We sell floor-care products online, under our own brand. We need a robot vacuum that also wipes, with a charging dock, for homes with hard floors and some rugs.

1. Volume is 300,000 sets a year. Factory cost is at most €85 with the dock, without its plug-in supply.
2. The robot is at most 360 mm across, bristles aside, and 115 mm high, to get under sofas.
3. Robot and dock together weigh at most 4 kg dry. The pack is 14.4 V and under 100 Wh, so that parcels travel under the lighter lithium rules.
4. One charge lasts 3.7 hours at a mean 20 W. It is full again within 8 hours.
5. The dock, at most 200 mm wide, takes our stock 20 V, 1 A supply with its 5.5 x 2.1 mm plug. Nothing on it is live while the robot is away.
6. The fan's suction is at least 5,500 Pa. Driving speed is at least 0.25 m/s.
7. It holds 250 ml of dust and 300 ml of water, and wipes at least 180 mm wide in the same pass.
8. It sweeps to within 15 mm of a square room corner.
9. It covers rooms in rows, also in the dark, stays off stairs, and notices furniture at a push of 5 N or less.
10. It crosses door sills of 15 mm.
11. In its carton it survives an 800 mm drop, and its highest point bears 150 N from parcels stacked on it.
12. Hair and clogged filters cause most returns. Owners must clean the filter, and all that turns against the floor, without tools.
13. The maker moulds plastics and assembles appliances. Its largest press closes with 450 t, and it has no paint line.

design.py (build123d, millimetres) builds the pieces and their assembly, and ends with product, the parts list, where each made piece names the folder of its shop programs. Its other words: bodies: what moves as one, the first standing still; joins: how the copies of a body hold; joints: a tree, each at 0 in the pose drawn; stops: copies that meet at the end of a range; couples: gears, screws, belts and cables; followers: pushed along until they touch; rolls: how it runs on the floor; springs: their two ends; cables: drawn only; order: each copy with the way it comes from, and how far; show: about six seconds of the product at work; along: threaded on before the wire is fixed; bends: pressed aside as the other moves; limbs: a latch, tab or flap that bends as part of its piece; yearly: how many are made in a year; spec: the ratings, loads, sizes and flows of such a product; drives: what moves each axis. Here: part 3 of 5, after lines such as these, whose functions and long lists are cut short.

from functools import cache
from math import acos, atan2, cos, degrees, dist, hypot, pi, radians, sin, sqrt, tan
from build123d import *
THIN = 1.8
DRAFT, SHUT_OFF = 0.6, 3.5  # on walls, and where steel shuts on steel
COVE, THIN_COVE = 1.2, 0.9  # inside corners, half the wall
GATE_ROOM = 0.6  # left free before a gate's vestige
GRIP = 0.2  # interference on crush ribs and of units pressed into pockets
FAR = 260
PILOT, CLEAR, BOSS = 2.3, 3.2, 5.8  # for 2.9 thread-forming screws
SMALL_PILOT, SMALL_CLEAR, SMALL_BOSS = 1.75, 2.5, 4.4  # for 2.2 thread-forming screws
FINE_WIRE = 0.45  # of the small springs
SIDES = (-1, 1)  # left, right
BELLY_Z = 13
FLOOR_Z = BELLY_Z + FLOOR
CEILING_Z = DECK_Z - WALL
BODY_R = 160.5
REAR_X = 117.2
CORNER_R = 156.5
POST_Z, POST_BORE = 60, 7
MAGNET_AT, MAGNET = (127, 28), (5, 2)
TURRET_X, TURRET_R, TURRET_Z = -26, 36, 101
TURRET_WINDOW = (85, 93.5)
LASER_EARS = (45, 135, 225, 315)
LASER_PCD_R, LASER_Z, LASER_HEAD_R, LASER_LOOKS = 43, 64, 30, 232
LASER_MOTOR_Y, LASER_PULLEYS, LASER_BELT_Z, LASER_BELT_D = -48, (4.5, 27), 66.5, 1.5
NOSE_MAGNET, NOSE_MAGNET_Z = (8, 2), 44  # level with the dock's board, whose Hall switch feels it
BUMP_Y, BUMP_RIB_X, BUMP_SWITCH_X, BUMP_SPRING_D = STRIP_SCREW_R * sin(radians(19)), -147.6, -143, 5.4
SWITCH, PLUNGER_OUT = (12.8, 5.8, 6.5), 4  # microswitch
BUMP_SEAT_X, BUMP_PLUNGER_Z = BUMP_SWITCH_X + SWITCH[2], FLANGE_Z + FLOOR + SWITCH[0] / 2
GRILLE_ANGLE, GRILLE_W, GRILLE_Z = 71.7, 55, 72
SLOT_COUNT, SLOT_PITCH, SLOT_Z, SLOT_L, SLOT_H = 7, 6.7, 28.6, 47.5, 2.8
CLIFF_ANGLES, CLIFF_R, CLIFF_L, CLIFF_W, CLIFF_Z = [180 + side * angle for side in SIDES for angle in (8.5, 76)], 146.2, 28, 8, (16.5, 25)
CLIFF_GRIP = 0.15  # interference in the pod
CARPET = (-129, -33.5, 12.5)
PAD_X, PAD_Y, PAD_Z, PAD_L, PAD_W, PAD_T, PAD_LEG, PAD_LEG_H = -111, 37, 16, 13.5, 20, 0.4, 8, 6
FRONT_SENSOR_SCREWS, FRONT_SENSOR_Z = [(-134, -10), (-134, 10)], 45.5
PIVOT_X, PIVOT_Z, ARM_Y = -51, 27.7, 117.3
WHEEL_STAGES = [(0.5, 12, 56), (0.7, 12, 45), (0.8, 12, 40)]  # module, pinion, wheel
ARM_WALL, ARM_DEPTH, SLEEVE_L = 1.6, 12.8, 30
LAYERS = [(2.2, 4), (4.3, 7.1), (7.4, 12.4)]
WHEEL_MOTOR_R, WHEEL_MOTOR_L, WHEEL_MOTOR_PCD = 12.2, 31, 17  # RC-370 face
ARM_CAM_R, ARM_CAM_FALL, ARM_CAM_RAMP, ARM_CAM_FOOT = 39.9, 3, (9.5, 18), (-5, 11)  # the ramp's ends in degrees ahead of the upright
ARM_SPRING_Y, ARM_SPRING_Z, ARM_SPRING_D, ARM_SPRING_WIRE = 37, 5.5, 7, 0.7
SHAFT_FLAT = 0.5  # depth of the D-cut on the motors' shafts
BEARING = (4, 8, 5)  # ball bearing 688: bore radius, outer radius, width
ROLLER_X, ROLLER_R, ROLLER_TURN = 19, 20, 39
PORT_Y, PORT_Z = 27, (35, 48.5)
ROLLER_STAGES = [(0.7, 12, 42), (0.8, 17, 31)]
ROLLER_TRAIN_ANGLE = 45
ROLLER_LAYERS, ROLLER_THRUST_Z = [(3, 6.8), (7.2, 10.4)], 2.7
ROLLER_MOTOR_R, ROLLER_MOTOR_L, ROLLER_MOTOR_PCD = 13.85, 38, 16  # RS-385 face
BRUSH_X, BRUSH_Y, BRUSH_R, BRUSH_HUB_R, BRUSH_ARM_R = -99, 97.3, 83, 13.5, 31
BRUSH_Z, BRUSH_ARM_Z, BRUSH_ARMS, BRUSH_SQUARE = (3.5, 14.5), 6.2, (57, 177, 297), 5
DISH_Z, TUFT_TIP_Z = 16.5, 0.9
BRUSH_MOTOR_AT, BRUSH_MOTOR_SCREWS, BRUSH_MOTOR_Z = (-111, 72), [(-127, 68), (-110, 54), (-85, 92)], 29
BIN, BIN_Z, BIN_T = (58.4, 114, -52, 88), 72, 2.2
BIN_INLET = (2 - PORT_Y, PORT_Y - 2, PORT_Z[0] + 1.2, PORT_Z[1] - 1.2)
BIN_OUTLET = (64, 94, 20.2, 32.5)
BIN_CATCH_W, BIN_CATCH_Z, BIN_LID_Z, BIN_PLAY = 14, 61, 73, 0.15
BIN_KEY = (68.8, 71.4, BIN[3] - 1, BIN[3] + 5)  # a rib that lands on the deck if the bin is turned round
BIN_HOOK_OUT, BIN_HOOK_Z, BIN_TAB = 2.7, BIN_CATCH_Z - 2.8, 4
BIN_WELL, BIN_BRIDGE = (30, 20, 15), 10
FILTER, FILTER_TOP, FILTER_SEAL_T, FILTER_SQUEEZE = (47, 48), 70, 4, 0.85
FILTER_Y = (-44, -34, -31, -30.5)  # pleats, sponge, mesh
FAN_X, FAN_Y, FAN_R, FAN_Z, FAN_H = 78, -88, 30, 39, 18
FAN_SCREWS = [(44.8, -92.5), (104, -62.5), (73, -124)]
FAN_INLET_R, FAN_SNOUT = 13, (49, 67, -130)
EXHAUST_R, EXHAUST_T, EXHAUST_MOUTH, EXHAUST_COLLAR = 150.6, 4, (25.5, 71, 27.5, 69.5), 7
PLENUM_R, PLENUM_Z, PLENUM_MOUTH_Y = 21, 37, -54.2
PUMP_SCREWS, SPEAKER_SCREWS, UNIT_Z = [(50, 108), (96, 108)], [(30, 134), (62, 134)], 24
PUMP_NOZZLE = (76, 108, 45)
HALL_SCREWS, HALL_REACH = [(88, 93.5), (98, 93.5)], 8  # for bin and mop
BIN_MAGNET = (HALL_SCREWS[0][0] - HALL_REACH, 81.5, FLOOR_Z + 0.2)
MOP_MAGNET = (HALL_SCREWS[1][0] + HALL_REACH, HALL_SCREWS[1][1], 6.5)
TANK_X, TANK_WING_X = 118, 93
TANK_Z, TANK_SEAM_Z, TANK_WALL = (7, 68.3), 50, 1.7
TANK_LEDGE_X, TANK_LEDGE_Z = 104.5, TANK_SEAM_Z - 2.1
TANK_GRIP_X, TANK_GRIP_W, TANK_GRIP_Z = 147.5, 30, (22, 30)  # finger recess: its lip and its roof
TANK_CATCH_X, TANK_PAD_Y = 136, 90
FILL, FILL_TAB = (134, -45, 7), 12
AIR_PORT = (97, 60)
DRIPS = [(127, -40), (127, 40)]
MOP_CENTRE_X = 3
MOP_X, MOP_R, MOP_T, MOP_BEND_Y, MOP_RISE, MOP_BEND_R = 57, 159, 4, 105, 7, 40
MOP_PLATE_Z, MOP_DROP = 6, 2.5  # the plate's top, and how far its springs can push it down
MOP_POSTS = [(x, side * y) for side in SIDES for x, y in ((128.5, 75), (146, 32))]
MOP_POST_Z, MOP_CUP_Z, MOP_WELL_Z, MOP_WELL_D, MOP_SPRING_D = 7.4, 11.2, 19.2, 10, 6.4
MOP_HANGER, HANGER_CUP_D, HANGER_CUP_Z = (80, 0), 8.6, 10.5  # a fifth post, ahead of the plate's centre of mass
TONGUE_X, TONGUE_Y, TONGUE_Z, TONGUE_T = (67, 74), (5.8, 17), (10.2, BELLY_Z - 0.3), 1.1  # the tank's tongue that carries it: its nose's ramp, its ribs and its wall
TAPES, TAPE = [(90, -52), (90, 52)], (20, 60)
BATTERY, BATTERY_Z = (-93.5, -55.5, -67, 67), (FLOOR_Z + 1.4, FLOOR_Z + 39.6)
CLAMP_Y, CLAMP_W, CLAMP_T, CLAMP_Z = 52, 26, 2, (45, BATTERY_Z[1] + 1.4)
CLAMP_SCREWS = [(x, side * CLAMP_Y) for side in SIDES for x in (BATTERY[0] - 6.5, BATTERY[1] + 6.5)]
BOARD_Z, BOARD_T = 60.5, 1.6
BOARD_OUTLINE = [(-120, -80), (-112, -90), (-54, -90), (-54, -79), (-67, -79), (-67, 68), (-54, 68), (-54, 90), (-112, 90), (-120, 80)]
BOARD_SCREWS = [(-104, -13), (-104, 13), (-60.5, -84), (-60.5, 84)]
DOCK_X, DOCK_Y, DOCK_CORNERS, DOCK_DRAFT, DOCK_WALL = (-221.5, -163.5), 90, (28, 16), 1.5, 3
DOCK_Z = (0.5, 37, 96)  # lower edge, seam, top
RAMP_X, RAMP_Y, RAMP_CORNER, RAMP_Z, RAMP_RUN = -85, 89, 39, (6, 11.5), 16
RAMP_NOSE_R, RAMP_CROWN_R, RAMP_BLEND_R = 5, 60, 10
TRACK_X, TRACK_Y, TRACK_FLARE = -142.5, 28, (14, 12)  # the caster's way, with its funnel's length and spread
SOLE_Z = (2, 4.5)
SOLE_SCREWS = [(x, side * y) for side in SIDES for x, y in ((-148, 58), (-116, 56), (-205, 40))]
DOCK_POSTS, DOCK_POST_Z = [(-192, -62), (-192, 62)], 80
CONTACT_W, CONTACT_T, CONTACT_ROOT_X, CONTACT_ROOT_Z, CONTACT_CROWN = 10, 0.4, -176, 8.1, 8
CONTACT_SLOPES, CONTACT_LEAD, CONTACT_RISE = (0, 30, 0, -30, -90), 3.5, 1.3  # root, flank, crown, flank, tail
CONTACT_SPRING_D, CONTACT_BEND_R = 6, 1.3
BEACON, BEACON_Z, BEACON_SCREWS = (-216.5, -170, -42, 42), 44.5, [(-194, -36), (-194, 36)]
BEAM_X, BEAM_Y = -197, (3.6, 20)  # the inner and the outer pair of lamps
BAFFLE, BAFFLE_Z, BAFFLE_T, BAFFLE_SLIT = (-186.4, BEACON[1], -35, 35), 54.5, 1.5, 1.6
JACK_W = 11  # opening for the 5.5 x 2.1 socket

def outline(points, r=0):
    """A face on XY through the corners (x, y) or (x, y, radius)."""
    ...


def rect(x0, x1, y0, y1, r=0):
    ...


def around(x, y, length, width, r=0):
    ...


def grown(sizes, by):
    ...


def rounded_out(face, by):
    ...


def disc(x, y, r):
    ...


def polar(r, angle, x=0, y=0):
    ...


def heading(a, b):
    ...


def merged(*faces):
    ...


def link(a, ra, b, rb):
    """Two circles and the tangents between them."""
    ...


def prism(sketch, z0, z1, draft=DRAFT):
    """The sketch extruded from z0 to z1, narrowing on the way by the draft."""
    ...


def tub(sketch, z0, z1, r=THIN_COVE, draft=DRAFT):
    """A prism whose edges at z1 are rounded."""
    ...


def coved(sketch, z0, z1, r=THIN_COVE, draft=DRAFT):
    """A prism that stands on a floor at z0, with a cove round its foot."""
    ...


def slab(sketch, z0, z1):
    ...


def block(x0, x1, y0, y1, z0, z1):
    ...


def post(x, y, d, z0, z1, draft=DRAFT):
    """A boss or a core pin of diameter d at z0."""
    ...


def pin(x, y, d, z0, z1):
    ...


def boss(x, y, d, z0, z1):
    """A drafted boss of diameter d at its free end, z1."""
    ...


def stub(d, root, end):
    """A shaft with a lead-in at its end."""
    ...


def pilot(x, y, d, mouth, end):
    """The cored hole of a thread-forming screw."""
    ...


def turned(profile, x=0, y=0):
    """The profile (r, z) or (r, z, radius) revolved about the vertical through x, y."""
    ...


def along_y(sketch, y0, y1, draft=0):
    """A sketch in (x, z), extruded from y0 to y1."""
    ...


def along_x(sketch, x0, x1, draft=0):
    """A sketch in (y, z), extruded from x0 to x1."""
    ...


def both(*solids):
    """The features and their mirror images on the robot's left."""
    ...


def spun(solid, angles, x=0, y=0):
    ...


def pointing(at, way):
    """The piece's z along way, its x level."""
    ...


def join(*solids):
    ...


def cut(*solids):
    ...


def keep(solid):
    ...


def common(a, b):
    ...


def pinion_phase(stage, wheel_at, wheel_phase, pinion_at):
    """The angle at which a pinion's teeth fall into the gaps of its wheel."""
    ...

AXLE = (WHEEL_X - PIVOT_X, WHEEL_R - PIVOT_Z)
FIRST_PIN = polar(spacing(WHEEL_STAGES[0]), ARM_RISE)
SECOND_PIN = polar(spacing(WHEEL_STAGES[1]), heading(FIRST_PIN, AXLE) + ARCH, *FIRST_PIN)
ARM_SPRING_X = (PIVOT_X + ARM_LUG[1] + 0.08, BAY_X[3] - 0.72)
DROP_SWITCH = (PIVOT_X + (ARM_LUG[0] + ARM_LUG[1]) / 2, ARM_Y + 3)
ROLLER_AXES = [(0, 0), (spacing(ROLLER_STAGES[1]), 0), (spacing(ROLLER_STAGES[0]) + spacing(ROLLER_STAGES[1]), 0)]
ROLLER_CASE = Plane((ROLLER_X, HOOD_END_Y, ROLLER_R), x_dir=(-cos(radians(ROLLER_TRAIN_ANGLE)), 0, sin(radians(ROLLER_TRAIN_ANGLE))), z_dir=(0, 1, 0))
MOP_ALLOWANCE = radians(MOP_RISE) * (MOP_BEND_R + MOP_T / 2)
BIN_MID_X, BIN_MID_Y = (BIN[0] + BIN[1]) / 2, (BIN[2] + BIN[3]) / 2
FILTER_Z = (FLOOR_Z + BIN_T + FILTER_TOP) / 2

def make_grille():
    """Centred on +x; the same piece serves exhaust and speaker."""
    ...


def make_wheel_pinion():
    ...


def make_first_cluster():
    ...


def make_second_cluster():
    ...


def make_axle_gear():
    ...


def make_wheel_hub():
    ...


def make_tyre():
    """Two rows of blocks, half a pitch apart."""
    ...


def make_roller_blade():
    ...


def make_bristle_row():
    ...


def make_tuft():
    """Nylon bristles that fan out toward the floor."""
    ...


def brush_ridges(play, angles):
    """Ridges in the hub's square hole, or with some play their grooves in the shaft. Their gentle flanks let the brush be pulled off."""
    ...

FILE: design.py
def make_side_brush():
    z0, z1 = BRUSH_Z
    with BuildPart() as brush:
        join(turned([(0, z0), (BRUSH_HUB_R, z0, 2.6), (BRUSH_HUB_R - 0.2, z1), (0, z1)]))
        join(*spun(along_x(disc(0, BRUSH_ARM_Z, 2.6), BRUSH_HUB_R - 3, BRUSH_ARM_R, 1), BRUSH_ARMS))
        join(*spun(prism(rect(BRUSH_HUB_R - 1, BRUSH_HUB_R + 2, -2, 2), BRUSH_ARM_Z, z1), [angle + 60 for angle in BRUSH_ARMS]))  # lugs that throw off hair
        cut(turned([(5.2, z1 + 1), (5.35, z0 + 3.6), (BRUSH_HUB_R - 2.4, z0 + 3.6), (BRUSH_HUB_R - 2.2, z1 + 1)]))
        cut(slab(around(0, 0, BRUSH_SQUARE + 0.04, BRUSH_SQUARE + 0.04), z0 + 4.5, 20), pin(0, 0, 5, 0, z0 + 2.3))
        join(*brush_ridges(0, (0, 180)))
        cut(*spun(along_x(disc(0, BRUSH_ARM_Z, 1.3), BRUSH_ARM_R - 10, BRUSH_ARM_R + 1), BRUSH_ARMS))
    return brush.part


# Bin and air path

def bin_lean(z):
    return (BIN_Z - z) * tan(radians(DRAFT))


def bin_inlet():
    return along_x(rect(*BIN_INLET, 2), BIN[0] - 2, BIN[0] + 3.5)


def bin_outlet():
    return along_y(rect(*BIN_OUTLET, 2), BIN[2] - 2, BIN[2] + 3.5)


def make_bin():
    with BuildPart() as box:
        join(prism(rect(*BIN, 3), BIN_Z, FLOOR_Z))
        chamfer(box.faces().sort_by(Axis.Z)[0].edges(), 1.4)  # leads it past the bellows and the gasket
        join(*(prism(around(BIN_MID_X, y, BIN_CATCH_W + 2, 2), BIN_Z, BIN_CATCH_Z) for y in BIN[2:]), prism(rect(*BIN_KEY), BIN_Z, FLOOR_Z + 2))
        guides = [prism(rect(x - 6.8, x + 6.8, y - 1.05, y + 1.05), FLOOR_Z, BIN_Z - 16, 0.5) for x in BIN[:2] for y in (FILTER_Y[0] - 1.1, FILTER_Y[3] + 1.1)]
        cut(tub(rect(*grown(BIN, -BIN_T), 1.8), BIN_Z, FLOOR_Z + BIN_T, BIN_T / 2).cut(*guides, post(*BIN_MAGNET[:2], MAGNET[0] + 3.6, FLOOR_Z, FLOOR_Z + 4)), bin_inlet(), bin_outlet())
        cut(pin(*BIN_MAGNET[:2], MAGNET[0] + 0.1, 0, BIN_MAGNET[2] + MAGNET[1]))
    return box.part


def bin_hook_width():
    return prism(around(BIN_MID_X, BIN_MID_Y, BIN_CATCH_W, FAR), BIN_Z + 4, 50, SHUT_OFF)


def bin_lid_window(end, z):
    """Over a hook's catch, as wide as the hook."""
    top, inner = BIN_Z + 4, lambda height: 0.05 - (height - BIN_CATCH_Z) * tan(radians(SHUT_OFF))
    corners = (1.35, top), (1.35 - (top - z) * tan(radians(DRAFT)), z), (inner(z), z), (inner(top), top)
    return common(along_x(outline([(BIN[2 + (end > 0)] + end * out, height) for out, height in corners]), 0, FAR), bin_hook_width())


def bin_well_plans(grow):
    """For finger and thumb, on both sides of a bridge."""
    length, width, _ = BIN_WELL
    return [around(BIN_MID_X, BIN_MID_Y + way * (BIN_BRIDGE + width) / 2, length + 2 * grow, width + 2 * grow, 4 + grow) for way in SIDES]


def bin_wells(grow):
    top = BIN_LID_Z + BIN_T
    return [tub(plan, top, top - BIN_WELL[2] - grow, THIN_COVE + grow) for plan in bin_well_plans(grow)]


def make_bin_lid():
    """With two finger wells, a spigot in the bin's mouth, two bars that close the way over the filter, and at each end a springy hook with a tab to pull it by."""
    top, spigot, foot = BIN_LID_Z + BIN_T, grown(BIN, -BIN_T - 0.1), BIN_HOOK_Z
    with BuildPart() as lid:
        join(slab(rect(*BIN, 3), BIN_LID_Z, top), *bin_wells(THIN), *(coved(plan, BIN_LID_Z, FILTER_TOP, draft=5) for plan in bin_well_plans(THIN + 0.05)))
        cut(*bin_wells(0))
        join(slab(rect(*spigot, 1.8), FILTER_TOP, BIN_LID_Z) - tub(rect(*grown(spigot, -1.2), 1), FILTER_TOP, BIN_LID_Z, 0.6))
        join(*(block(spigot[0] + 0.5, spigot[1] - 0.5, y - 0.7, y + 0.7, FILTER_TOP, BIN_LID_Z) for y in ((FILTER_Y[0] + FILTER_Y[1]) / 2, (FILTER_Y[1] + FILTER_Y[2]) / 2)))
        for end, y in zip(SIDES, BIN[2:]):
            at = lambda out: y + end * out
            join(slab(around(BIN_MID_X, at(1), BIN_CATCH_W + 5, 3.4), BIN_LID_Z, top))
            hook = outline([(at(0.15), BIN_LID_Z), (at(BIN_HOOK_OUT), BIN_LID_Z), (at(BIN_HOOK_OUT + 0.15), foot + 1.8), (at(BIN_HOOK_OUT + BIN_TAB), foot + 1.8), (at(BIN_HOOK_OUT + BIN_TAB), foot), (at(1.4), foot), (at(0.15), BIN_CATCH_Z - 0.6)])
            join(common(along_x(hook, 0, FAR), bin_hook_width()))
            cut(bin_lid_window(end, BIN_CATCH_Z - 0.05))
    return lid.part


def make_lid_gasket():
    return cut_sheet(rect(*grown(BIN, -0.1), 3) - rect(*grown(BIN, -BIN_T - 0.1), 1.8), 1.5)


def filter_sketch(over=0):
    """The bin's inner section in (x, z), larger by over at its sides and top."""
    z0, z1 = FLOOR_Z + BIN_T, FILTER_TOP + over
    inner = lambda z: (BIN[1] - BIN[0]) / 2 - BIN_T - bin_lean(z) - 0.02 + over
    return outline([(BIN_MID_X - inner(z0), z0), (BIN_MID_X + inner(z0), z0), (BIN_MID_X + inner(z1), z1), (BIN_MID_X - inner(z1), z1)], BIN_T / 2)


def cut_sheet(sketch, thickness):
    with BuildPart() as sheet:
        extrude(sketch, amount=thickness, dir=(0, 0, 1))
    return sheet.part


def make_filter():
    """Pleats in a square frame, with a pull tab on its clean face."""
    deep, (wide, high) = FILTER_Y[1] - FILTER_Y[0], FILTER
    pleats = [(BIN_MID_X - wide / 2 + 2.8 + 3.6 * k, way) for k in range(11) for way in SIDES]
    with BuildPart() as element:
        join(slab(around(BIN_MID_X, FILTER_Z, wide, high), 0, deep), slab(around(BIN_MID_X, FILTER_Z + high / 2 - 0.6, 14, 1.2), deep, deep + 4))
        cut(*(along_y(outline([(x + way * 0.9 + 0.2, deep * (way > 0)), (x + way * 0.9 + 3.2, deep * (way > 0)), (x + way * 0.9 + 1.7, deep / 2 - way * 4)]), FILTER_Z - high / 2 + 2, FILTER_Z + high / 2 - 2) for x, way in pleats))
    return element.part


def make_filter_seal():
    """Squeezed by a third all round, it seals the filter and holds it in the tipped bin with about 6 N."""
    return cut_sheet(rounded_out(filter_sketch(), FILTER_SQUEEZE) - around(BIN_MID_X, FILTER_Z, *FILTER), FILTER_SEAL_T)


def make_sponge():
    return cut_sheet(filter_sketch(0.6), FILTER_Y[2] - FILTER_Y[1])


def make_mesh():
    return cut_sheet(filter_sketch(), FILTER_Y[3] - FILTER_Y[2])


def make_flap():
    """A rubber leaf, bonded along its top, that hangs behind the bin's inlet and lifts with the air."""
    return cut_sheet(rect(-PORT_Y, PORT_Y, PORT_Z[0] - 1, PORT_Z[1] + 8, 2), 0.5)


def plenum_plan(inset):
    x0, x1, y, r = FAN_X - PLENUM_R + inset, FAN_X + PLENUM_R - inset, PLENUM_MOUTH_Y - inset, max(3 - inset, 0.5)
    return merged(disc(FAN_X, FAN_Y, PLENUM_R - inset), outline([(x0, FAN_Y), (x1, FAN_Y), (x1, y, r), (x0, y, r)]))


def plenum(inset, z0):
    return tub(plenum_plan(inset), z0, PLENUM_Z - inset, THIN_COVE + (THIN - inset) / 3)


def make_fan_duct():
    """Is cemented over a spigot on the floor and leads from the bin's outlet to the fan's eye."""
    with BuildPart() as channel:
        join(plenum(0, FLOOR_Z))
        cut(plenum(THIN, FLOOR_Z), pin(FAN_X, FAN_Y, 2 * FAN_INLET_R, PLENUM_Z - 3, 50), along_y(rect(*BIN_OUTLET, 2), PLENUM_MOUTH_Y - 3, PLENUM_MOUTH_Y + 1))
    return channel.part


def make_fan_gasket():
    return cut_sheet(disc(0, 0, PLENUM_R - 1.5) - disc(0, 0, FAN_INLET_R), 3)


def make_bin_gasket():
    return cut_sheet(rect(*grown(BIN_OUTLET, 4), 3) - rect(*BIN_OUTLET, 2), 4)


def exhaust_hood(inset):
    sketch, y0, y1 = rect(*grown(EXHAUST_MOUTH, -inset), 3 - inset), EXHAUST_R + 3, inset - FAN_SNOUT[2]
    return Plane.XZ * tub(sketch, y0, y1, THIN_COVE + THIN - inset)


def within_exhaust(r):
    return Rot(0, 0, -GRILLE_ANGLE) * block(-FAR, r, -FAR, FAR, -FAR, FAR)


def make_exhaust_duct():
    """Its collar is pushed onto the fan's snout, and its rim presses 1 mm into the muffler."""
    (x0, x1, y), collar = FAN_SNOUT, EXHAUST_COLLAR
    snout = x0, x1, FAN_Z, FAN_Z + FAN_H
    with BuildPart() as channel:
        join(exhaust_hood(0))
        join(along_y(rect(*grown(snout, THIN), 1.5), y - 1, y + collar, DRAFT))
        fillet(channel.edges(Select.NEW), THIN_COVE)
        keep(within_exhaust(EXHAUST_R + 1))
        cut(exhaust_hood(THIN), along_y(rect(*grown(snout, 0.01)), y + collar, y, DRAFT), along_y(rect(*grown(snout, -1.5)), y - 3, y + 1))
    return channel.part


def make_exhaust_foam():
    """Open-cell muffler behind the left grille."""
    return cut_sheet(rect(0.5 - GRILLE_W / 2, GRILLE_W / 2 - 0.5, SLOT_Z - SLOT_H / 2, GRILLE_Z - 2, 1), EXHAUST_T)


# Tank and mop

def tank_half(z, inset=0):
    """The water chamber from the seam to z, inset under its skin."""
    way = 1 if z > TANK_SEAM_Z else -1
    return common(*(tub(plan, TANK_SEAM_Z, z - way * inset, inset / 2) for plan in (disc(0, 0, BODY_R - inset), rect(TANK_X + inset, FAR, -FAR, FAR))))


def mop_section(z0, z1):
    """In (y, z): flat between two heights, with both ends bent up about the pad's bend."""
    def side(z):
        r, a = MOP_BEND_R + MOP_T - z, radians(MOP_RISE)
        arc = [(MOP_BEND_Y + r * sin(t), MOP_BEND_R + MOP_T - r * cos(t)) for t in (0, a / 2, a)]
        return arc + [(arc[2][0] + 70 * cos(a), arc[2][1] + 70 * sin(a))]
    low, high, edges = side(z0), side(z1), []
    for way in SIDES:
        p, q = ([(way * y, z) for y, z in row] for row in (low, high))
        edges += [Edge.make_three_point_arc(*p[:3]), Edge.make_line(p[2], p[3]), Edge.make_line(p[3], q[3]), Edge.make_line(q[3], q[2]), Edge.make_three_point_arc(*q[:3])]
    edges += [Edge.make_line((-MOP_BEND_Y, z), (MOP_BEND_Y, z)) for z in (z0, z1)]
    return along_x(Face(Wire.combine(edges)[0]), 0, FAR)


def seam_tongue(play, z0, z1):
    return common(pin(0, 0, 2 * (BODY_R - TANK_WALL / 2 - play), z0, z1), block(TANK_X + TANK_WALL / 2 + play, FAR, -FAR, FAR, z0, z1))


def wing_room(z):
    """The room between the tank's wings, from their free edge at z to the seam."""
    lean = abs(z - TANK_SEAM_Z) * tan(radians(DRAFT))
    return common(post(0, 0, 2 * (BODY_R - 2.45 + lean), z, TANK_SEAM_Z), prism(rect(0, TANK_X + lean, -FAR, FAR), z, TANK_SEAM_Z))


def tank_outside(z, corner):
    end = outline([(TANK_WING_X, TANK_SEAM_Z), (FAR, TANK_SEAM_Z), (FAR, z), (TANK_WING_X + abs(z - TANK_SEAM_Z) * 0.011, z, corner)])
    return common(post(0, 0, 2 * BODY_R, TANK_SEAM_Z, z), along_y(end, -FAR, FAR))


def tank_grip_plan(grow):
    return rect(TANK_GRIP_X - grow, FAR, -TANK_GRIP_W / 2 - grow, TANK_GRIP_W / 2 + grow, 3 + grow)


def tank_grip(grow):
    return tub(tank_grip_plan(grow), TANK_Z[0] - 1, TANK_GRIP_Z[1] + grow, THIN_COVE + grow)


def mop_wells(grow):
    return [post(x, y, MOP_WELL_D + 2 * grow, TANK_Z[0] - 1, MOP_WELL_Z + grow) for x, y in MOP_POSTS]


def tongue_width():
    half = lambda z: TONGUE_Y[1] + (z - TONGUE_Z[1]) * tan(radians(SHUT_OFF))
    return along_x(outline([(way * half(z), z) for way in SIDES for z in (0, TANK_Z[1])[::way]]), 0, FAR)


def tongue_top():
    """In (x, z), from the tongue's nose to its root. The ramp leads it under the chassis."""
    return [*zip(TONGUE_X, TONGUE_Z), (TANK_X - (TANK_SEAM_Z - TONGUE_Z[1]) * tan(radians(DRAFT)), TONGUE_Z[1])]


def tank_tongue():
    """A ribbed channel, open below, that reaches forward under the chassis; the strip of wall above it is drafted upward."""
    (nose, crest, root), (inner, outer), low, t = tongue_top(), TONGUE_Y, TANK_Z[0], TONGUE_T
    side = outline([(nose[0] + 0.05, low), nose, crest, (*root, t / 2), (TANK_X, TANK_SEAM_Z), (TANK_X + 0.6, TANK_SEAM_Z), (TANK_X + 1, low)])
    under_nose = nose[0], nose[1] - t - 0.1
    under = along_y(outline([(nose[0], 0), under_nose, polar(60, heading(nose, crest), *under_nose), (FAR, 0)]), -FAR, FAR)
    cells = (tub(rect(nose[0] + t + 0.1, TANK_X + 4, *span, 0.8), low - 1, root[1] - t, t / 2) for span in ((-inner, inner), (inner + t, outer - t - 0.3), (t + 0.3 - outer, -inner - t)))
    return common(along_y(side, -FAR, FAR), tongue_width()).cut(*(common(cell, under) for cell in cells))


def make_tank():
    """With its top it holds 300 ml."""
    x, z, ledge_y = TANK_LEDGE_X, TANK_LEDGE_Z, sqrt(CORNER_R**2 - REAR_X**2) + 1
    with BuildPart() as tank:
        join(tank_outside(TANK_Z[0], 0))
        # Ledges in the wings' corners, with a ramp in front, ride on the chassis
        ledge = along_y(outline([(x, 60), (x, z + 1.2), (x + 2.8, z), (FAR, z), (FAR, 60)]), ledge_y, FAR)
        cut(wing_room(TANK_Z[0] - 1).cut(*both(ledge)), mop_section(-10, TANK_Z[0]), seam_tongue(0, TANK_SEAM_Z - 1.2, 60))
        floor = TANK_Z[0] + TANK_WALL
        coves = [coved(plan, floor, floor + 2, 0.7, 5) for plan in (tank_grip_plan(TANK_WALL + 0.05), *(disc(x, y, MOP_WELL_D / 2 + 1.65) for x, y in MOP_POSTS))]
        cut(tank_half(TANK_Z[0], TANK_WALL).cut(tank_grip(TANK_WALL), *mop_wells(1.6), *coves))
        # Two fingers hook behind the lip of the recess
        lip = block(0, FAR, -FAR, FAR, TANK_GRIP_Z[0], TANK_SEAM_Z) - post(0, 0, 2 * BODY_R - 4.6, TANK_GRIP_Z[0] - 1, TANK_SEAM_Z + 1)
        cut(tank_grip(0) - lip, *mop_wells(0), *(pin(x, y, 5, 0, 20) for x, y in DRIPS))
        # The mop plate's cups slide on a post in each well
        join(*(boss(x, y, SMALL_BOSS, MOP_WELL_Z + 0.5, MOP_POST_Z) for x, y in MOP_POSTS))
        cut(*(pilot(x, y, SMALL_PILOT, MOP_POST_Z, MOP_WELL_Z - 1) for x, y in MOP_POSTS))
        # The plate's front hangs on a post under the tongue
        join(tank_tongue(), boss(*MOP_HANGER, SMALL_BOSS, TONGUE_Z[1] - 0.5, TANK_Z[0]))
        cut(pilot(*MOP_HANGER, SMALL_PILOT, TANK_Z[0], BELLY_Z))
    return tank.part


def fill_recess(grow):
    """Takes the plug's flange and tab, and a fingertip beyond it."""
    return link(FILL[:2], FILL[2] + 2.7 + grow, (FILL[0], FILL[1] + FILL_TAB + 7), 5.5 + grow)


def make_tank_top():
    top = TANK_Z[1]
    with BuildPart() as cover:
        join(tank_outside(top, 3.8))
        cut(wing_room(top + 1))
        join(seam_tongue(0.05, TANK_SEAM_Z - 1.2, TANK_SEAM_Z))
        cut(tank_half(top, TANK_WALL).cut(prism(fill_recess(1.7), top, top - 4), prism(rect(TANK_X, TANK_CATCH_X + 4, -10, 10), top, top - TANK_WALL - 0.6)), common(pin(0, 0, 2 * (BODY_R - TANK_WALL), 40, TANK_SEAM_Z), block(TANK_X + TANK_WALL, FAR, -FAR, FAR, 0, 90)))
        # The air spigot plugs into the coupling; its bore is too fine to let water out
        join(pointing((TANK_X, *AIR_PORT), (1, 0, 0)) * stub(3, 1, -3.2))
        cut(slab(fill_recess(0), top - 2, 90), pin(*FILL[:2], 2 * FILL[2], 60, 90), along_x(disc(*AIR_PORT, 0.6), TANK_X - 4, TANK_X + 4))
        # The catch's pocket, and a ramp that leads its hook up
        cut(slab(around(TANK_CATCH_X + 0.15, 0, 3.2, 14), top - 0.9, 90), along_y(outline([(TANK_X - 1, top - 1.5), (TANK_X + 5, top + 0.2), (TANK_X - 1, top + 0.2)]), -9, 9))
    return cover.part


def make_fill_plug():
    r = FILL[2]
    with BuildPart() as plug:
        join(turned([(0, 0), (r + 2.4, 0), (r + 2.4, -2), (r + 0.3, -2), (r + 0.3, -6), (r - 0.5, -7), (r - 1.8, -7), (r - 1.8, -2), (0, -2)]))
        join(slab(link((0, 0), r, (0, FILL_TAB), 4.5), -2, 0))
    return plug.part


def make_air_coupling():
    """Takes the pump's hose and seals round the tank's air spigot; its own z points to the tank."""
    with BuildPart() as coupling:
        join(turned([(1.3, -11), (2.5, -11), (2.5, -6), (4, -5.5), (4, -3.1), (3.05, -3.1), (3.05, -1.25), (3.8, -1.25), (3.8, -0.2), (1.3, -0.2)]))
    return coupling.part


def mop_plan(inset=0):
    face = (disc(MOP_CENTRE_X, 0, MOP_R - inset) & rect(MOP_X + inset, FAR, -FAR, FAR)).faces()[0]
    return face.fillet_2d(7 - inset, face.vertices().sort_by(Axis.X)[:2])


def mop_cups(inset):
    return [post(x, y, MOP_WELL_D - 0.8 - 2 * inset, MOP_T + 1 - 2 * bool(inset), MOP_CUP_Z - inset) for x, y in MOP_POSTS]


def hanger_cup(inset):
    return post(*MOP_HANGER, HANGER_CUP_D - 2 * inset, MOP_T + 1 - 2 * bool(inset), HANGER_CUP_Z - inset)


def make_mop_plate():
    """It floats under the tank; four springs on its cups press the pad down with 3 N, and a fifth cup keeps its front edge from sagging."""
    top, rim_z = MOP_PLATE_Z, BELLY_Z - 0.3 - (TANK_Z[0] - MOP_PLATE_Z)
    with BuildPart() as plate:
        join(common(slab(mop_plan(), 0, 20), mop_section(MOP_T, top)), *mop_cups(0), hanger_cup(0))
        # The rim closes the gap under the chassis
        rim = prism(mop_plan(0.2), MOP_T, rim_z).cut(prism(mop_plan(THIN), BELLY_Z, MOP_T), mop_section(-10, top - 0.5), prism(rect(TANK_WING_X - 1, FAR, -FAR, FAR), BELLY_Z, 0))
        join(rim, *(slab(around(x, y, TAPE[0] + 4, TAPE[1] + 4, 1.5), top - 0.5, top + 0.8) for x, y in TAPES), pin(*MOP_MAGNET[:2], MAGNET[0] + 2.8, top - 0.5, MOP_MAGNET[2] + MAGNET[1]))
        cut(*(slab(around(x, y, TAPE[0] + 1, TAPE[1] + 1), 0, MOP_T + 1) for x, y in TAPES), *(pin(x, y, 7, 0, 20) for x, y in DRIPS))
        cut(*mop_cups(MOP_CUP_Z - MOP_POST_Z - MOP_DROP), hanger_cup(HANGER_CUP_Z - TANK_Z[0] - MOP_DROP))
        cut(*(pin(x, y, SMALL_BOSS + 0.5, 0, 20) for x, y in (*MOP_POSTS, MOP_HANGER)), pin(*MOP_MAGNET[:2], MAGNET[0] + 0.1, MOP_MAGNET[2], 20))
    return plate.part


def make_mop_pad():
    """A flat cut whose ends are bent up with the plate's."""
    bend = Axis((0, MOP_BEND_Y, MOP_BEND_R + MOP_T), (1, 0, 0))
    beyond = block(0, FAR, MOP_BEND_Y, FAR, -20, 20)
    end = common(Pos(0, -MOP_ALLOWANCE) * slab(mop_plan(), 0, MOP_T), beyond).rotate(bend, MOP_RISE)
    with BuildPart() as pad:
        join(common(slab(mop_plan(), -1, 20), mop_section(0, MOP_T)))
        cut(*both(beyond.rotate(bend, MOP_RISE)))
        join(*both(end))
    return pad.part


# Battery clamp

def clamp_arch(grow):
    return prism(rect(BATTERY[0] - 0.6 - grow, BATTERY[1] + 0.6 + grow, -CLAMP_W, CLAMP_W), CLAMP_Z[0] - (grow < CLAMP_T), CLAMP_Z[1] + grow)


def clamp_width():
    return prism(rect(-FAR, 0, -CLAMP_W / 2, CLAMP_W / 2), CLAMP_Z[0], BOARD_Z, SHUT_OFF)


def make_battery_clamp():
    """A bridge that is screwed down over the pack and its foam pad, clear of the board."""
    (x0, _), (x1, _), half = *CLAMP_SCREWS[:2], CLAMP_W / 2
    with BuildPart() as clamp:
        with BuildSketch(Plane.XY.offset(CLAMP_Z[0])):
            add(outline([(x0 - 3.6, -4, 2), (x0 + 3, -half), (x1 - 3, -half), (x1 + 3.6, -4, 2), (x1 + 3.6, 4, 2), (x1 - 3, half), (x0 + 3, half), (x0 - 3.6, 4, 2)]))
            with Locations((x0, 0), (x1, 0)):
                Circle(CLEAR / 2, mode=Mode.SUBTRACT)
        extrude(amount=CLAMP_T)
        join(common(clamp_arch(CLAMP_T), clamp_width()))
        cut(clamp_arch(0))
    return clamp.part


# Stamped contacts and boards

def make_charging_pad():
    """Its face is at z = 0; two legs go up through the chassis and take the wire."""
    half = PAD_L / 2
    with BuildPart() as pad:
        with BuildSketch(Plane.XZ):
            add(outline([(-half, 0, 2 * PAD_T), (half, 0, 2 * PAD_T), (half, PAD_LEG_H), (half - PAD_T, PAD_LEG_H), (half - PAD_T, PAD_T, PAD_T), (PAD_T - half, PAD_T, PAD_T), (PAD_T - half, PAD_LEG_H), (-half, PAD_LEG_H)]))
        extrude(amount=(PAD_LEG + GRIP) / 2, both=True)
        join(slab(around(0, 0, PAD_L - 4 * PAD_T - 0.6, PAD_W, 1), 0, PAD_T))
    return pad.part


def contact_corners(lift=0):
    """The dock contact's underside in (x, z), or the line that runs lift above it. The robot rides over its gentle flanks both ways."""
    top, slope = PAD_Z - PAD_T - CONTACT_T, tan(radians(CONTACT_SLOPES[1]))
    x0, x1 = PAD_X - CONTACT_CROWN / 2, PAD_X + CONTACT_CROWN / 2
    tail = x1 + CONTACT_LEAD / slope
    corners = [(CONTACT_ROOT_X - 5, CONTACT_ROOT_Z), (x0 - (top - CONTACT_ROOT_Z) / slope, CONTACT_ROOT_Z), (x0, top), (x1, top), (tail, top - CONTACT_LEAD), (tail, CONTACT_ROOT_Z - 1)]
    slopes = (CONTACT_SLOPES[0], *CONTACT_SLOPES, CONTACT_SLOPES[-1])
    return [polar(lift / cos(radians(b - a) / 2), 90 + (a + b) / 2, *corner) for corner, a, b in zip(corners, slopes, slopes[1:])]


def make_dock_contact():
    inner, outer = CONTACT_BEND_R, CONTACT_BEND_R + CONTACT_T
    lower = [(*p, r) for p, r in zip(contact_corners(), (0, outer, inner, inner, inner, 0))]
    upper = [(*p, r) for p, r in zip(contact_corners(CONTACT_T), (0, inner, outer, outer, outer, 0))]
    with BuildPart() as contact:
        with BuildSketch(Plane.XZ):
            add(outline(lower + upper[::-1]))
        extrude(amount=CONTACT_W / 2, both=True)
        cut(pin(CONTACT_ROOT_X, 0, SMALL_CLEAR, 0, 20))
    return contact.part


def bare_board(sketch, screws, d):
    with BuildPart() as board:
        with BuildSketch():
            add(sketch)
            with Locations(*screws):
                Circle(d / 2, mode=Mode.SUBTRACT)
        extrude(amount=BOARD_T)
    return board.part


def make_main_board():
    return bare_board(outline(BOARD_OUTLINE, 1), BOARD_SCREWS, CLEAR)


def make_dock_board():
    return bare_board(rect(*BEACON), BEACON_SCREWS, CLEAR)


# Dock

def tower_plan(z, inset=0):
    inset += z * tan(radians(DOCK_DRAFT))
    (x0, x1), y, (back, front) = (DOCK_X[0] + inset, DOCK_X[1] - inset), DOCK_Y - inset, (r - inset for r in DOCK_CORNERS)
    return outline([(x0, -y, back), (x1, -y, front), (x1, y, front), (x0, y, back)])


def tower(z0, z1, inset=0):
    return prism(tower_plan(z0, inset), z0, z1, DOCK_DRAFT)


def ramp_plan(inset):
    x0, x1, y = DOCK_X[0] + 12, RAMP_X - inset, RAMP_Y - inset
    return outline([(x0, -y, 30), (x1, -y, RAMP_CORNER - inset), (x1, y, RAMP_CORNER - inset), (x0, y, 30)])


def track_plan(grow):
    (length, spread), half = TRACK_FLARE, TRACK_Y + grow
    side = [(TRACK_X - grow, half, half - 1), (RAMP_X - length - grow / 3, half, 10 - grow), (RAMP_X + length - grow / 3, half + 2 * spread)]
    return outline(side + [(x, -y, *r) for x, y, *r in side[::-1]])


def track(grow):
    return prism(track_plan(grow + 0.2), RAMP_Z[1] + 1, -2)


def ramp_section(inset):
    """From the middle of the ramp's corner outward: flat top, crown, round nose and a short upright edge."""
    (edge, top), low = RAMP_Z, DOCK_Z[0] - inset
    slope = atan2(top - edge, RAMP_RUN)
    r, nose_z = RAMP_CORNER - inset, edge - inset * tan(pi / 4 - slope / 2)
    nose = (r - (nose_z - low) * tan(radians(DOCK_DRAFT)), nose_z, RAMP_NOSE_R)
    return outline([(0, low), (r, low), nose, (RAMP_CORNER - RAMP_RUN - inset * tan(slope / 2), top - inset, RAMP_CROWN_R - inset), (0, top - inset)])


def dock_form(inset):
    """The dock's base as a solid, inset under its skin."""
    section, low = ramp_section(inset), DOCK_Z[0] - inset
    back, x, y = DOCK_X[1] - DOCK_CORNERS[1] - 7, RAMP_X - RAMP_CORNER, RAMP_Y - RAMP_CORNER
    with BuildPart() as form:
        join(block(back, x, -y, y, low, RAMP_Z[1] - inset), Pos(x, 0) * along_y(section, -y, y))
        join(*both(Pos(0, y) * along_x(section, back, x), Pos(x, y) * Solid.revolve(Plane.XZ * section, 90, Axis.Z)))
        join(tub(tower_plan(low, inset), low, DOCK_Z[1] - inset, inset / 2, DOCK_DRAFT) if inset else tower(low, DOCK_Z[1]))
        fillet([edge for edge in form.edges(Select.NEW) if edge.center().Z > low + 0.1], RAMP_BLEND_R + inset)
        cut(track(inset))
    return form.part


def contact_rooms():
    """Windows for the contacts, and channels under the ramp whose roofs stop them from rising."""
    corners, y0, y1 = contact_corners(), PAD_Y - CONTACT_W / 2 - 0.7, PAD_Y + CONTACT_W / 2 + 0.7
    window = slab(rect(corners[1][0], corners[-1][0] + 1.6, y0, y1, 1), RAMP_Z[0] + 1, 20)
    return both(window, block(DOCK_X[1] - 6, corners[1][0] + 2, y0, y1, RAMP_Z[0] + 1, CONTACT_ROOT_Z + CONTACT_T + CONTACT_RISE))

def make_dock_base():
    seam = DOCK_Z[1]
    ribs = both(*(prism(rect(DOCK_X[0] + 2, x, y - 1, y + 1), seam, SOLE_Z[1]) for x, y in ((-108, 48), (-125, 71))))  # carry a foot's weight down to the sole
    with BuildPart() as base:
        join(dock_form(0), *(post(x, y, POST_BORE + 4, seam - 1, DOCK_POST_Z) for x, y in DOCK_POSTS), *(boss(x, y, BOSS, seam - 1, BEACON_Z) for x, y in BEACON_SCREWS))
        join(tower(seam, seam + 2.5, DOCK_WALL + 0.1) - slab(tower_plan(seam, DOCK_WALL + 1.6), 0, 90) - block(-FAR, BEACON[0] + 2, BEACON[2] - 1, BEACON[3] + 1, 0, 90))
        cut(dock_form(DOCK_WALL).cut(*(boss(x, y, SMALL_BOSS, seam if x < DOCK_X[1] else RAMP_Z[1], SOLE_Z[1]) for x, y in SOLE_SCREWS), *ribs))
        cut(*contact_rooms(), slab(around(CONTACT_ROOT_X - 10, BEACON[3] + 1.5, 12, 6, 2), seam - DOCK_WALL - 0.1, seam + 0.1))
        cut(*(post(x, y, POST_BORE, seam - DOCK_WALL - 1, DOCK_POST_Z - DOCK_WALL) for x, y in DOCK_POSTS), *(pin(x, y, CLEAR, seam, 90) for x, y in DOCK_POSTS))
        cut(*(pilot(x, y, PILOT, BEACON_Z, seam - 1.2) for x, y in BEACON_SCREWS), *(pilot(x, y, SMALL_PILOT, SOLE_Z[1], RAMP_Z[1] - 1.5) for x, y in SOLE_SCREWS))
    return base.part


def make_dock_sole():
    z0, z1 = SOLE_Z
    with BuildPart() as sole:
        with BuildSketch(Plane.XY.offset(z0)):
            add([tower_plan(z1, DOCK_WALL + GATE_ROOM), ramp_plan(7)])
            add(track_plan(DOCK_WALL + 0.5), mode=Mode.SUBTRACT)
        extrude(amount=z1 - z0)
        join(*both(boss(CONTACT_ROOT_X, PAD_Y, 5.4, z1, CONTACT_ROOT_Z), pin(PAD_X, PAD_Y, CONTACT_SPRING_D - 1.6, z1, z1 + 2.5)))
        join(*both(*(prism(around(CONTACT_ROOT_X + 3, PAD_Y + way * (CONTACT_W / 2 + 0.8), 8, 1.4), z1, CONTACT_ROOT_Z + 0.8) for way in SIDES)))
        cut(*(hole for x, y in SOLE_SCREWS for hole in (pin(x, y, SMALL_CLEAR, 0, 9), pin(x, y, 4.6, 0, z0 + 0.8))), *both(pin(CONTACT_ROOT_X, PAD_Y, SMALL_PILOT, z0 + 1.3, 20)))
    return sole.part


def jack_opening():
    return prism(around(DOCK_X[0], 0, 14, JACK_W + 4.4), DOCK_Z[1] - 1, BEACON_Z + BOARD_T + JACK_W + 1, SHUT_OFF)


def make_dock_window():
    """The tower's dark sleeve, which the beacons shine through."""
    with BuildPart() as sleeve:
        join(tower(DOCK_Z[1], DOCK_Z[2] - 0.8))
        cut(tower(DOCK_Z[1] - 1, DOCK_Z[2] + 1, DOCK_WALL), jack_opening())
    return sleeve.part


def baffle_slots():
    """Each lamp shines through a slit and past one edge of a window that lies straight ahead of it. So the inner pair's beams overlap only on the centre line, and the outer pair light one side each."""
    (back, front, _, _), (inner, outer), flare = BAFFLE, BEAM_Y, 0.2
    slits = both(*(prism(around(back, y, 5, BAFFLE_SLIT + 2 * flare), BEACON_Z, BAFFLE_Z - 2.5, SHUT_OFF) for y in BEAM_Y))
    window = lambda y0, y1: prism(rect(front - 3, front + 1.5, y0 - flare, y1 + flare), BEACON_Z, BAFFLE_Z - 2, SHUT_OFF)
    return [*slits, window(-inner, inner), *both(window(outer, BAFFLE[3] - 3))]


def make_beacon_baffle():
    foot, divider = BEACON_Z + BOARD_T, sum(BEAM_Y) / 2
    with BuildPart() as baffle:
        join(prism(rect(*BAFFLE, 1.5), foot, BAFFLE_Z), *(slab(link((x, y), 3.6, (BAFFLE[0] + 2, y * 0.88), 3), foot, foot + BAFFLE_T) for x, y in BEACON_SCREWS))
        x0, x1, y0, y1 = grown(BAFFLE, -BAFFLE_T)
        cells = [tub(rect(x0, x1, *span, 0.9), foot, BAFFLE_Z - BAFFLE_T, BAFFLE_T / 2) for span in ((y0, -divider - 0.6), (0.6 - divider, divider - 0.6), (divider + 0.6, y1))]
        cut(*cells, *baffle_slots(), *(pin(x, y, CLEAR, 0, 90) for x, y in BEACON_SCREWS))
    return baffle.part


def make_dock_cap():
    top = DOCK_Z[2]
    with BuildPart() as cap:
        join(slab(tower_plan(top), top - 0.8, top), slab(tower_plan(top, DOCK_WALL + 0.1), top - 3.6, top - 0.8))
        cut(slab(tower_plan(top, DOCK_WALL + 1.6), 0, top - DOCK_WALL))
        join(*(boss(x, y, BOSS, top - 1, DOCK_POST_Z) for x, y in DOCK_POSTS))
        cut(*(pilot(x, y, PILOT, DOCK_POST_Z, top - DOCK_WALL) for x, y in DOCK_POSTS))
    return cap.part


# Bought units, modelled to their outside

def solid_of(*solids, less=()):
    with BuildPart() as unit:
        join(*solids)
        if less:
            cut(*less)
    return unit.part


@cache
def make_screw(d, length, head=None):
    """Pan head with a cross recess; thread-forming unless a head (diameter, height) is given."""
    across, high = head or (round(1.9 * d, 1), 0.83 * d)
    tip = (d * 0.38, d * 0.12) if head else (d * 0.1, d * 0.8)
    body = turned([(0, -length), (tip[0], -length), (d / 2, tip[1] - length), (d / 2, 0), (across / 2, 0), (across / 2, high * 0.55), (across * 0.32, high), (0, high)])
    return solid_of(body, less=spun(block(-across * 0.25, across * 0.25, -d * 0.1, d * 0.1, high * 0.45, high + 1), (0, 90)))


def make_dowel(d, length):
    return solid_of(turned([(0, 0), (d * 0.4, 0), (d / 2, d / 10), (d / 2, length - d / 10), (d * 0.4, length), (0, length)]))


def make_ring(inner, outer, high):
    return solid_of(pin(0, 0, outer, 0, high), less=[pin(0, 0, inner, -1, high + 1)])


def make_motor(r, length, nose, shaft, screws, thread, *tail):
    """A can motor's case behind its face at z = 0."""
    can = turned([(0, 1.5), (nose / 2, 1.5), (nose / 2, 0), (r, 0, 0.8), (r, -length), (0, -length)])
    return solid_of(can, *tail, less=[pin(0, 0, shaft + 0.1, -60, 5), pin(0, 0, 1.5 * r, 4 - length, -5), *(pin(x, y, thread, -4, 1) for x, y in screws)])


def shaft_flat(d):
    return block(d / 2 - SHAFT_FLAT, d, -d, d, ARM_WALL, FAR)


def make_wheel_motor():
    hall_board = pin(0, 0, 2 * WHEEL_MOTOR_R - 1, -WHEEL_MOTOR_L - 1.6, -WHEEL_MOTOR_L)
    return make_motor(WHEEL_MOTOR_R, WHEEL_MOTOR_L, 6.4, 2, [(0, way * WHEEL_MOTOR_PCD / 2) for way in SIDES], 3, hall_board)


def make_wheel_rotor():
    """With the encoder's magnet on its tail."""
    return solid_of(pin(0, 0, 2, -WHEEL_MOTOR_L - 5, LAYERS[0][1] + 0.2), pin(0, 0, 1.45 * WHEEL_MOTOR_R, 4.1 - WHEEL_MOTOR_L, -5.1), pin(0, 0, 12, -WHEEL_MOTOR_L - 5, -WHEEL_MOTOR_L - 2.4), less=[shaft_flat(2)])


def make_roller_motor():
    tags = both(block(-1.4, 1.4, 9, 9.5, -ROLLER_MOTOR_L - 4, -ROLLER_MOTOR_L + 1))
    return make_motor(ROLLER_MOTOR_R, ROLLER_MOTOR_L, 10, 2.3, [(0, way * ROLLER_MOTOR_PCD / 2) for way in SIDES], 2.5, *tags)


def make_roller_rotor():
    return solid_of(pin(0, 0, 2.3, -ROLLER_MOTOR_L, ROLLER_LAYERS[1][1] + 0.3), pin(0, 0, 1.45 * ROLLER_MOTOR_R, 4.1 - ROLLER_MOTOR_L, -5.1), less=[shaft_flat(2.3)])


def make_brush_gearmotor():
    z, out = BRUSH_MOTOR_Z, (BRUSH_X, BRUSH_Y)
    ears = [slab(link(p, 3.2, out if dist(p, out) < 16 else BRUSH_MOTOR_AT, 6), z, z + 2) for p in BRUSH_MOTOR_SCREWS]
    case = [slab(link(out, 10, BRUSH_MOTOR_AT, 13.5), z - 4, z + 8), pin(*BRUSH_MOTOR_AT, 24.4, z, z + 24), pin(*out, 9.6, DISH_Z, z)]
    return solid_of(*case, *ears, less=[pin(*out, 7.1, 0, z + 1), pin(*out, 16, z - 2, z + 3), *(pin(x, y, CLEAR, 0, 60) for x, y in BRUSH_MOTOR_SCREWS)])


def make_brush_shaft():
    z, end = BRUSH_MOTOR_Z, BRUSH_Z[0] + 4.5
    return solid_of(pin(0, 0, 7, BRUSH_Z[1], z), pin(0, 0, 15, z - 1.9, z + 2.9), slab(around(0, 0, BRUSH_SQUARE, BRUSH_SQUARE, 0.4), end, BRUSH_Z[1]), less=brush_ridges(0.03, range(0, 360, 90)))


def make_fan():
    """Volute, snout and motor can; the eye looks down."""
    z, (x0, x1, y) = FAN_Z, FAN_SNOUT
    shell = [pin(FAN_X, FAN_Y, 2 * FAN_R, z, z + FAN_H), block(x0, x1, y, FAN_Y, z, z + FAN_H), pin(FAN_X, FAN_Y, 36, z + FAN_H, z + 32), *(slab(link(p, 3.6, (FAN_X, FAN_Y), 9), z, z + 2) for p in FAN_SCREWS)]
    air = [pin(FAN_X, FAN_Y, 2 * FAN_R - 3, z + 1.5, z + 16.5), block(x0 + 1.5, x1 - 1.5, y - 1, FAN_Y, z + 1.5, z + 16.5), pin(FAN_X, FAN_Y, 2 * FAN_INLET_R, z - 1, z + 2)]
    return solid_of(*shell, less=[*air, pin(FAN_X, FAN_Y, 3.1, z, z + 30), pin(FAN_X, FAN_Y, 22, z + 20, z + 29), *(pin(x, y, CLEAR, 0, 60) for x, y in FAN_SCREWS)])


def make_impeller():
    z = FAN_Z
    blades = spun(slab(outline([(9, -0.5), (22, 8.5), (22.3, 9.4), (9, 0.5)]), z + 3, z + 14.5), range(0, 360, 40))
    return solid_of(pin(0, 0, 49, z + 14, z + 15.5), pin(0, 0, 3, z + 10, z + 29.9), pin(0, 0, 21, z + 20.1, z + 28.9), *blades)


def make_laser_base():
    z = LASER_Z
    plate = [slab(link((0, 0), LASER_HEAD_R + 2, (0, LASER_MOTOR_Y), 13), z - 2, z), *spun(slab(link((LASER_PCD_R, 0), 3.6, (20, 0), 8), z - 2, z), LASER_EARS)]
    case = [pin(0, 0, 56, z - 8, z), pin(0, LASER_MOTOR_Y, 24.4, z - 15, z), pin(0, 0, 20, z, z + 9), pin(0, 0, 24, z + 7, z + 9)]
    return solid_of(*plate, *case, less=[pin(0, LASER_MOTOR_Y, 2.1, z - 10, z + 1), pin(0, LASER_MOTOR_Y, 16, z - 12, z - 4), *spun(pin(LASER_PCD_R, 0, CLEAR, 0, 90), LASER_EARS)])


def pulley(r):
    z, half = LASER_BELT_Z, LASER_BELT_D / 2
    return turned([(0, z - 2), (r + 0.3, z - 2), (r + 0.3, z - half - 0.1), (r - half, z - half - 0.1), (r - half, z + half + 0.1), (r + 0.3, z + half + 0.1), (r + 0.3, z + 2), (0, z + 2)])


def make_laser_head():
    """The lens looks along +x, the laser 62 deg clockwise of it, seen from above."""
    eye_z = sum(TURRET_WINDOW) / 2
    drum = turned([(0, LASER_BELT_Z), (LASER_PULLEYS[1] - 2, LASER_BELT_Z), (LASER_PULLEYS[1] - 2, LASER_Z + 7), (LASER_HEAD_R, LASER_Z + 9), (LASER_HEAD_R, TURRET_Z - 4, 1.5), (0, TURRET_Z - 4)])
    eyes = [along_x(around(0, eye_z, 11, 7, 3.4), LASER_HEAD_R - 5, 40), Rot(0, 0, -62) * along_x(disc(0, eye_z, 2.5), LASER_HEAD_R - 4, 40)]
    return solid_of(pulley(LASER_PULLEYS[1]), drum, less=[pin(0, 0, 20.1, 0, LASER_Z + 9), pin(0, 0, 24.2, LASER_Z + 6.9, LASER_Z + 9.05), *eyes])


def make_laser_pulley():
    return solid_of(pulley(LASER_PULLEYS[0]), pin(0, 0, 2, LASER_Z - 10, LASER_BELT_Z), pin(0, 0, 15, LASER_Z - 11.9, LASER_Z - 4.1))


def make_laser_belt():
    half = LASER_BELT_D / 2
    loop = lambda out: link((0, 0), LASER_PULLEYS[1] + out, (0, LASER_MOTOR_Y), LASER_PULLEYS[0] + out)
    return solid_of(slab(loop(half) - loop(-half), LASER_BELT_Z - half, LASER_BELT_Z + half))


def make_battery():
    """Two by two by two cells in a sleeve."""
    return solid_of(along_y(rect(*BATTERY[:2], *BATTERY_Z, 9), *BATTERY[2:]))


def make_battery_pad():
    return cut_sheet(around(0, 0, 16, 40, 1), 2)


def make_cliff_sensor():
    z0, z1 = CLIFF_Z
    windows = both(slab(around(0, 6.6, CLIFF_W - 2.4, 11.6, 1.5), z0 - 1, z0 + 0.5))
    return solid_of(slab(around(0, 0, CLIFF_W + CLIFF_GRIP, CLIFF_L + CLIFF_GRIP, 3 + CLIFF_GRIP / 2), z0, z1), slab(around(0, 0, CLIFF_W - 2, CLIFF_L - 8, 1), z1, z1 + 5), less=windows)


def make_carpet_sensor():
    return solid_of(pin(0, 0, CARPET[2] + GRIP, 19, 24), pin(0, 0, CARPET[2] + 2, 24, 30))


def make_front_sensor():
    z, x = FRONT_SENSOR_Z, FRONT_SENSOR_SCREWS[0][0]
    lenses = [along_x(disc(y, z + 9, 2.5), x - 15.5, x - 10) for y in (-15, -5, 5, 15)]
    return solid_of(block(x - 13, x - 5, -19, 19, z, z + 16), block(x - 6, x + 3.5, -14, 14, z, z + 2), *lenses, less=[pin(x, y, CLEAR, 0, 90) for x, y in FRONT_SENSOR_SCREWS])


def make_wall_sensor():
    """Looks along +x; its screw is at the origin."""
    return solid_of(block(3.5, 10, -8, 8, 0, 16), block(-3.5, 4, -4, 4, 0, 2), *both(along_x(disc(4, 9, 2.5), 9, 11.5)), less=[pin(0, 0, CLEAR, -1, 9)])


def make_hall_sensor():
    """Its screw is at the origin; the switch hangs beside the boss, close to the floor."""
    return solid_of(block(HALL_REACH - 4, HALL_REACH + 4, -2.5, 2.5, -7, 3), block(-3.5, HALL_REACH - 3, -3, 3, 0, 2), less=[pin(0, 0, CLEAR, -1, 9)])


def make_switch():
    """Microswitch body; the plunger leaves it along +z at the origin."""
    return solid_of(slab(around(0, 0, SWITCH[1] + 0.02, SWITCH[0]), -SWITCH[2], 0), less=[pin(0, 0, 2.1, -5, 1), pin(0, 0, 3.6, -5.5, -1.5)])


def make_plunger():
    return solid_of(pin(0, 0, 2, -2, PLUNGER_OUT), pin(0, 0, 3.4, -2.5, -1.5))


def make_power_switch():
    rocker = along_y(outline([(-8.3, 2), (8.3, 2), (8.3, 5), (0, 3.3), (-8.3, 3.1)]), -5, 5)
    return solid_of(block(-10.5, 10.5, -7.5, 7.5, 0, 2), block(-9.5, 9.5, -6.35, 6.35, -11, 0), rocker, *(block(x - 0.4, x + 0.4, -2.4, 2.4, -17.1, -11) for x in (-3.5, 3.5)))


def footed(screws, *body):
    return solid_of(slab(link(screws[0], 3.6, screws[1], 3.6), UNIT_Z, UNIT_Z + 2), *body, less=[pin(x, y, CLEAR, 0, 60) for x, y in screws])


def make_pump():
    (x0, y), (x1, _), z = *PUMP_SCREWS, UNIT_Z + 9.5
    return footed(PUMP_SCREWS, along_x(disc(y, z, 8.5), x0 + 4, x1 - 4), pin(*PUMP_NOZZLE[:2], 2.4, z, PUMP_NOZZLE[2]))


def make_speaker():
    (x0, y), (x1, _) = SPEAKER_SCREWS
    return footed(SPEAKER_SCREWS, slab(rect(x0 + 4, x1 - 4, y - 7, y + 7, 2), UNIT_Z, UNIT_Z + 16))


def make_drip_valve():
    return solid_of(pin(0, 0, 5.5, MOP_T + 1.2, TANK_Z[0] + TANK_WALL), pin(0, 0, 7, TANK_Z[0] + TANK_WALL, TANK_Z[0] + TANK_WALL + 1), less=[pin(0, 0, 1, 0, 20)])


def make_tape():
    return solid_of(slab(around(0, 0, *TAPE), 0, 1))


def make_magnet():
    return solid_of(pin(0, 0, MAGNET[0], 0, MAGNET[1]))


def make_nose_magnet():
    return solid_of(pin(0, 0, NOSE_MAGNET[0], 0, NOSE_MAGNET[1]))


def make_foot():
    return solid_of(post(0, 0, 8, 0, -2, 18))


# Placing

def head_up(x, y, z):
    return Pos(x, y, z)


def head_down(x, y, z):
    return Pos(x, y, z) * Rot(180, 0, 0)


def arm_frame(side):
    return pointing((PIVOT_X, side * ARM_Y, PIVOT_Z), (0, -1, 0))


def in_arm(side, at=(0, 0), z=0, angle=0, over=0):
    """A round piece of a wheel module; on the right it is turned over."""
    return arm_frame(side) * Pos(*at) * Rot(0, 0, angle) * Rot(90 * (side + 1), 0, 0) * Pos(0, 0, z) * Rot(over, 0, 0)


def in_case(at=(0, 0), z=0, angle=0):
    return ROLLER_CASE.location * Pos(*at, z) * Rot(0, 0, angle)


SECOND_PHASE = pinion_phase(WHEEL_STAGES[2], AXLE, 0, SECOND_PIN)
FIRST_PHASE = pinion_phase(WHEEL_STAGES[1], SECOND_PIN, SECOND_PHASE, FIRST_PIN)
PINION_PHASE = pinion_phase(WHEEL_STAGES[0], FIRST_PIN, FIRST_PHASE, (0, 0))
ROLLER_PHASE = ROLLER_TRAIN_ANGLE - ROLLER_TURN
CLUSTER_PHASE = pinion_phase(ROLLER_STAGES[1], ROLLER_AXES[0], -ROLLER_PHASE, ROLLER_AXES[1])
ROLLER_PINION_PHASE = pinion_phase(ROLLER_STAGES[0], ROLLER_AXES[1], CLUSTER_PHASE, ROLLER_AXES[2])
ROLLER_AT = Pos(ROLLER_X, 0, ROLLER_R) * Rot(0, ROLLER_TURN, 0)
DROP_SWITCH_Z = CEILING_Z - 0.1 - SWITCH[2]
DROP_PLUNGER_OUT = DROP_SWITCH_Z - PIVOT_Z - sqrt((ARM_CAM_R - 0.03) ** 2 - (DROP_SWITCH[0] - PIVOT_X - 1) ** 2)
BUMP_SPRING_L = BUMP_SEAT_X - BUMP_RIB_X
MOP_SPRING_L = MOP_WELL_Z - MOP_CUP_Z
CONTACT_SPRING_L = PAD_Z - PAD_T - CONTACT_T - SOLE_Z[1]

if __name__ == "__main__":
    screw, small_screw = make_screw(2.9, 9.5), make_screw(2.2, 6.5)
    wheel_motor_screw, roller_motor_screw = make_screw(3, 5, (5.6, 2.4)), make_screw(2.5, 5, (5, 2.1))
    inner_ring, outer_ring = make_ring(2 * BEARING[0], 10.6, BEARING[2]), make_ring(10.7, 2 * BEARING[1], BEARING[2])
    gear_pin, short_pin, washer = make_dowel(2, 14), make_dowel(2, 12), make_ring(4.3, 12, 1)
    hinge_pin, magnet = make_dowel(2, 16), make_magnet()
    grille, hub, tyre, axle_gear, first, second, wheel_pinion = make_grille(), make_wheel_hub(), make_tyre(), make_axle_gear(), make_first_cluster(), make_second_cluster(), make_wheel_pinion()
    wheel_motor, wheel_rotor, blade, bristles, tuft = make_wheel_motor(), make_wheel_rotor(), make_roller_blade(), make_bristle_row(), make_tuft()
    arm_spring = make_ring(ARM_SPRING_D - 2 * ARM_SPRING_WIRE, ARM_SPRING_D, ARM_SPRING_X[1] - ARM_SPRING_X[0])
    bumper_spring, contact_spring = make_ring(BUMP_SPRING_D - 2 * FINE_WIRE, BUMP_SPRING_D, BUMP_SPRING_L), make_ring(CONTACT_SPRING_D - 2 * FINE_WIRE, CONTACT_SPRING_D, CONTACT_SPRING_L)
    switch, plunger, cliff_sensor, charging_pad, contact = make_switch(), make_plunger(), make_cliff_sensor(), make_charging_pad(), make_dock_contact()
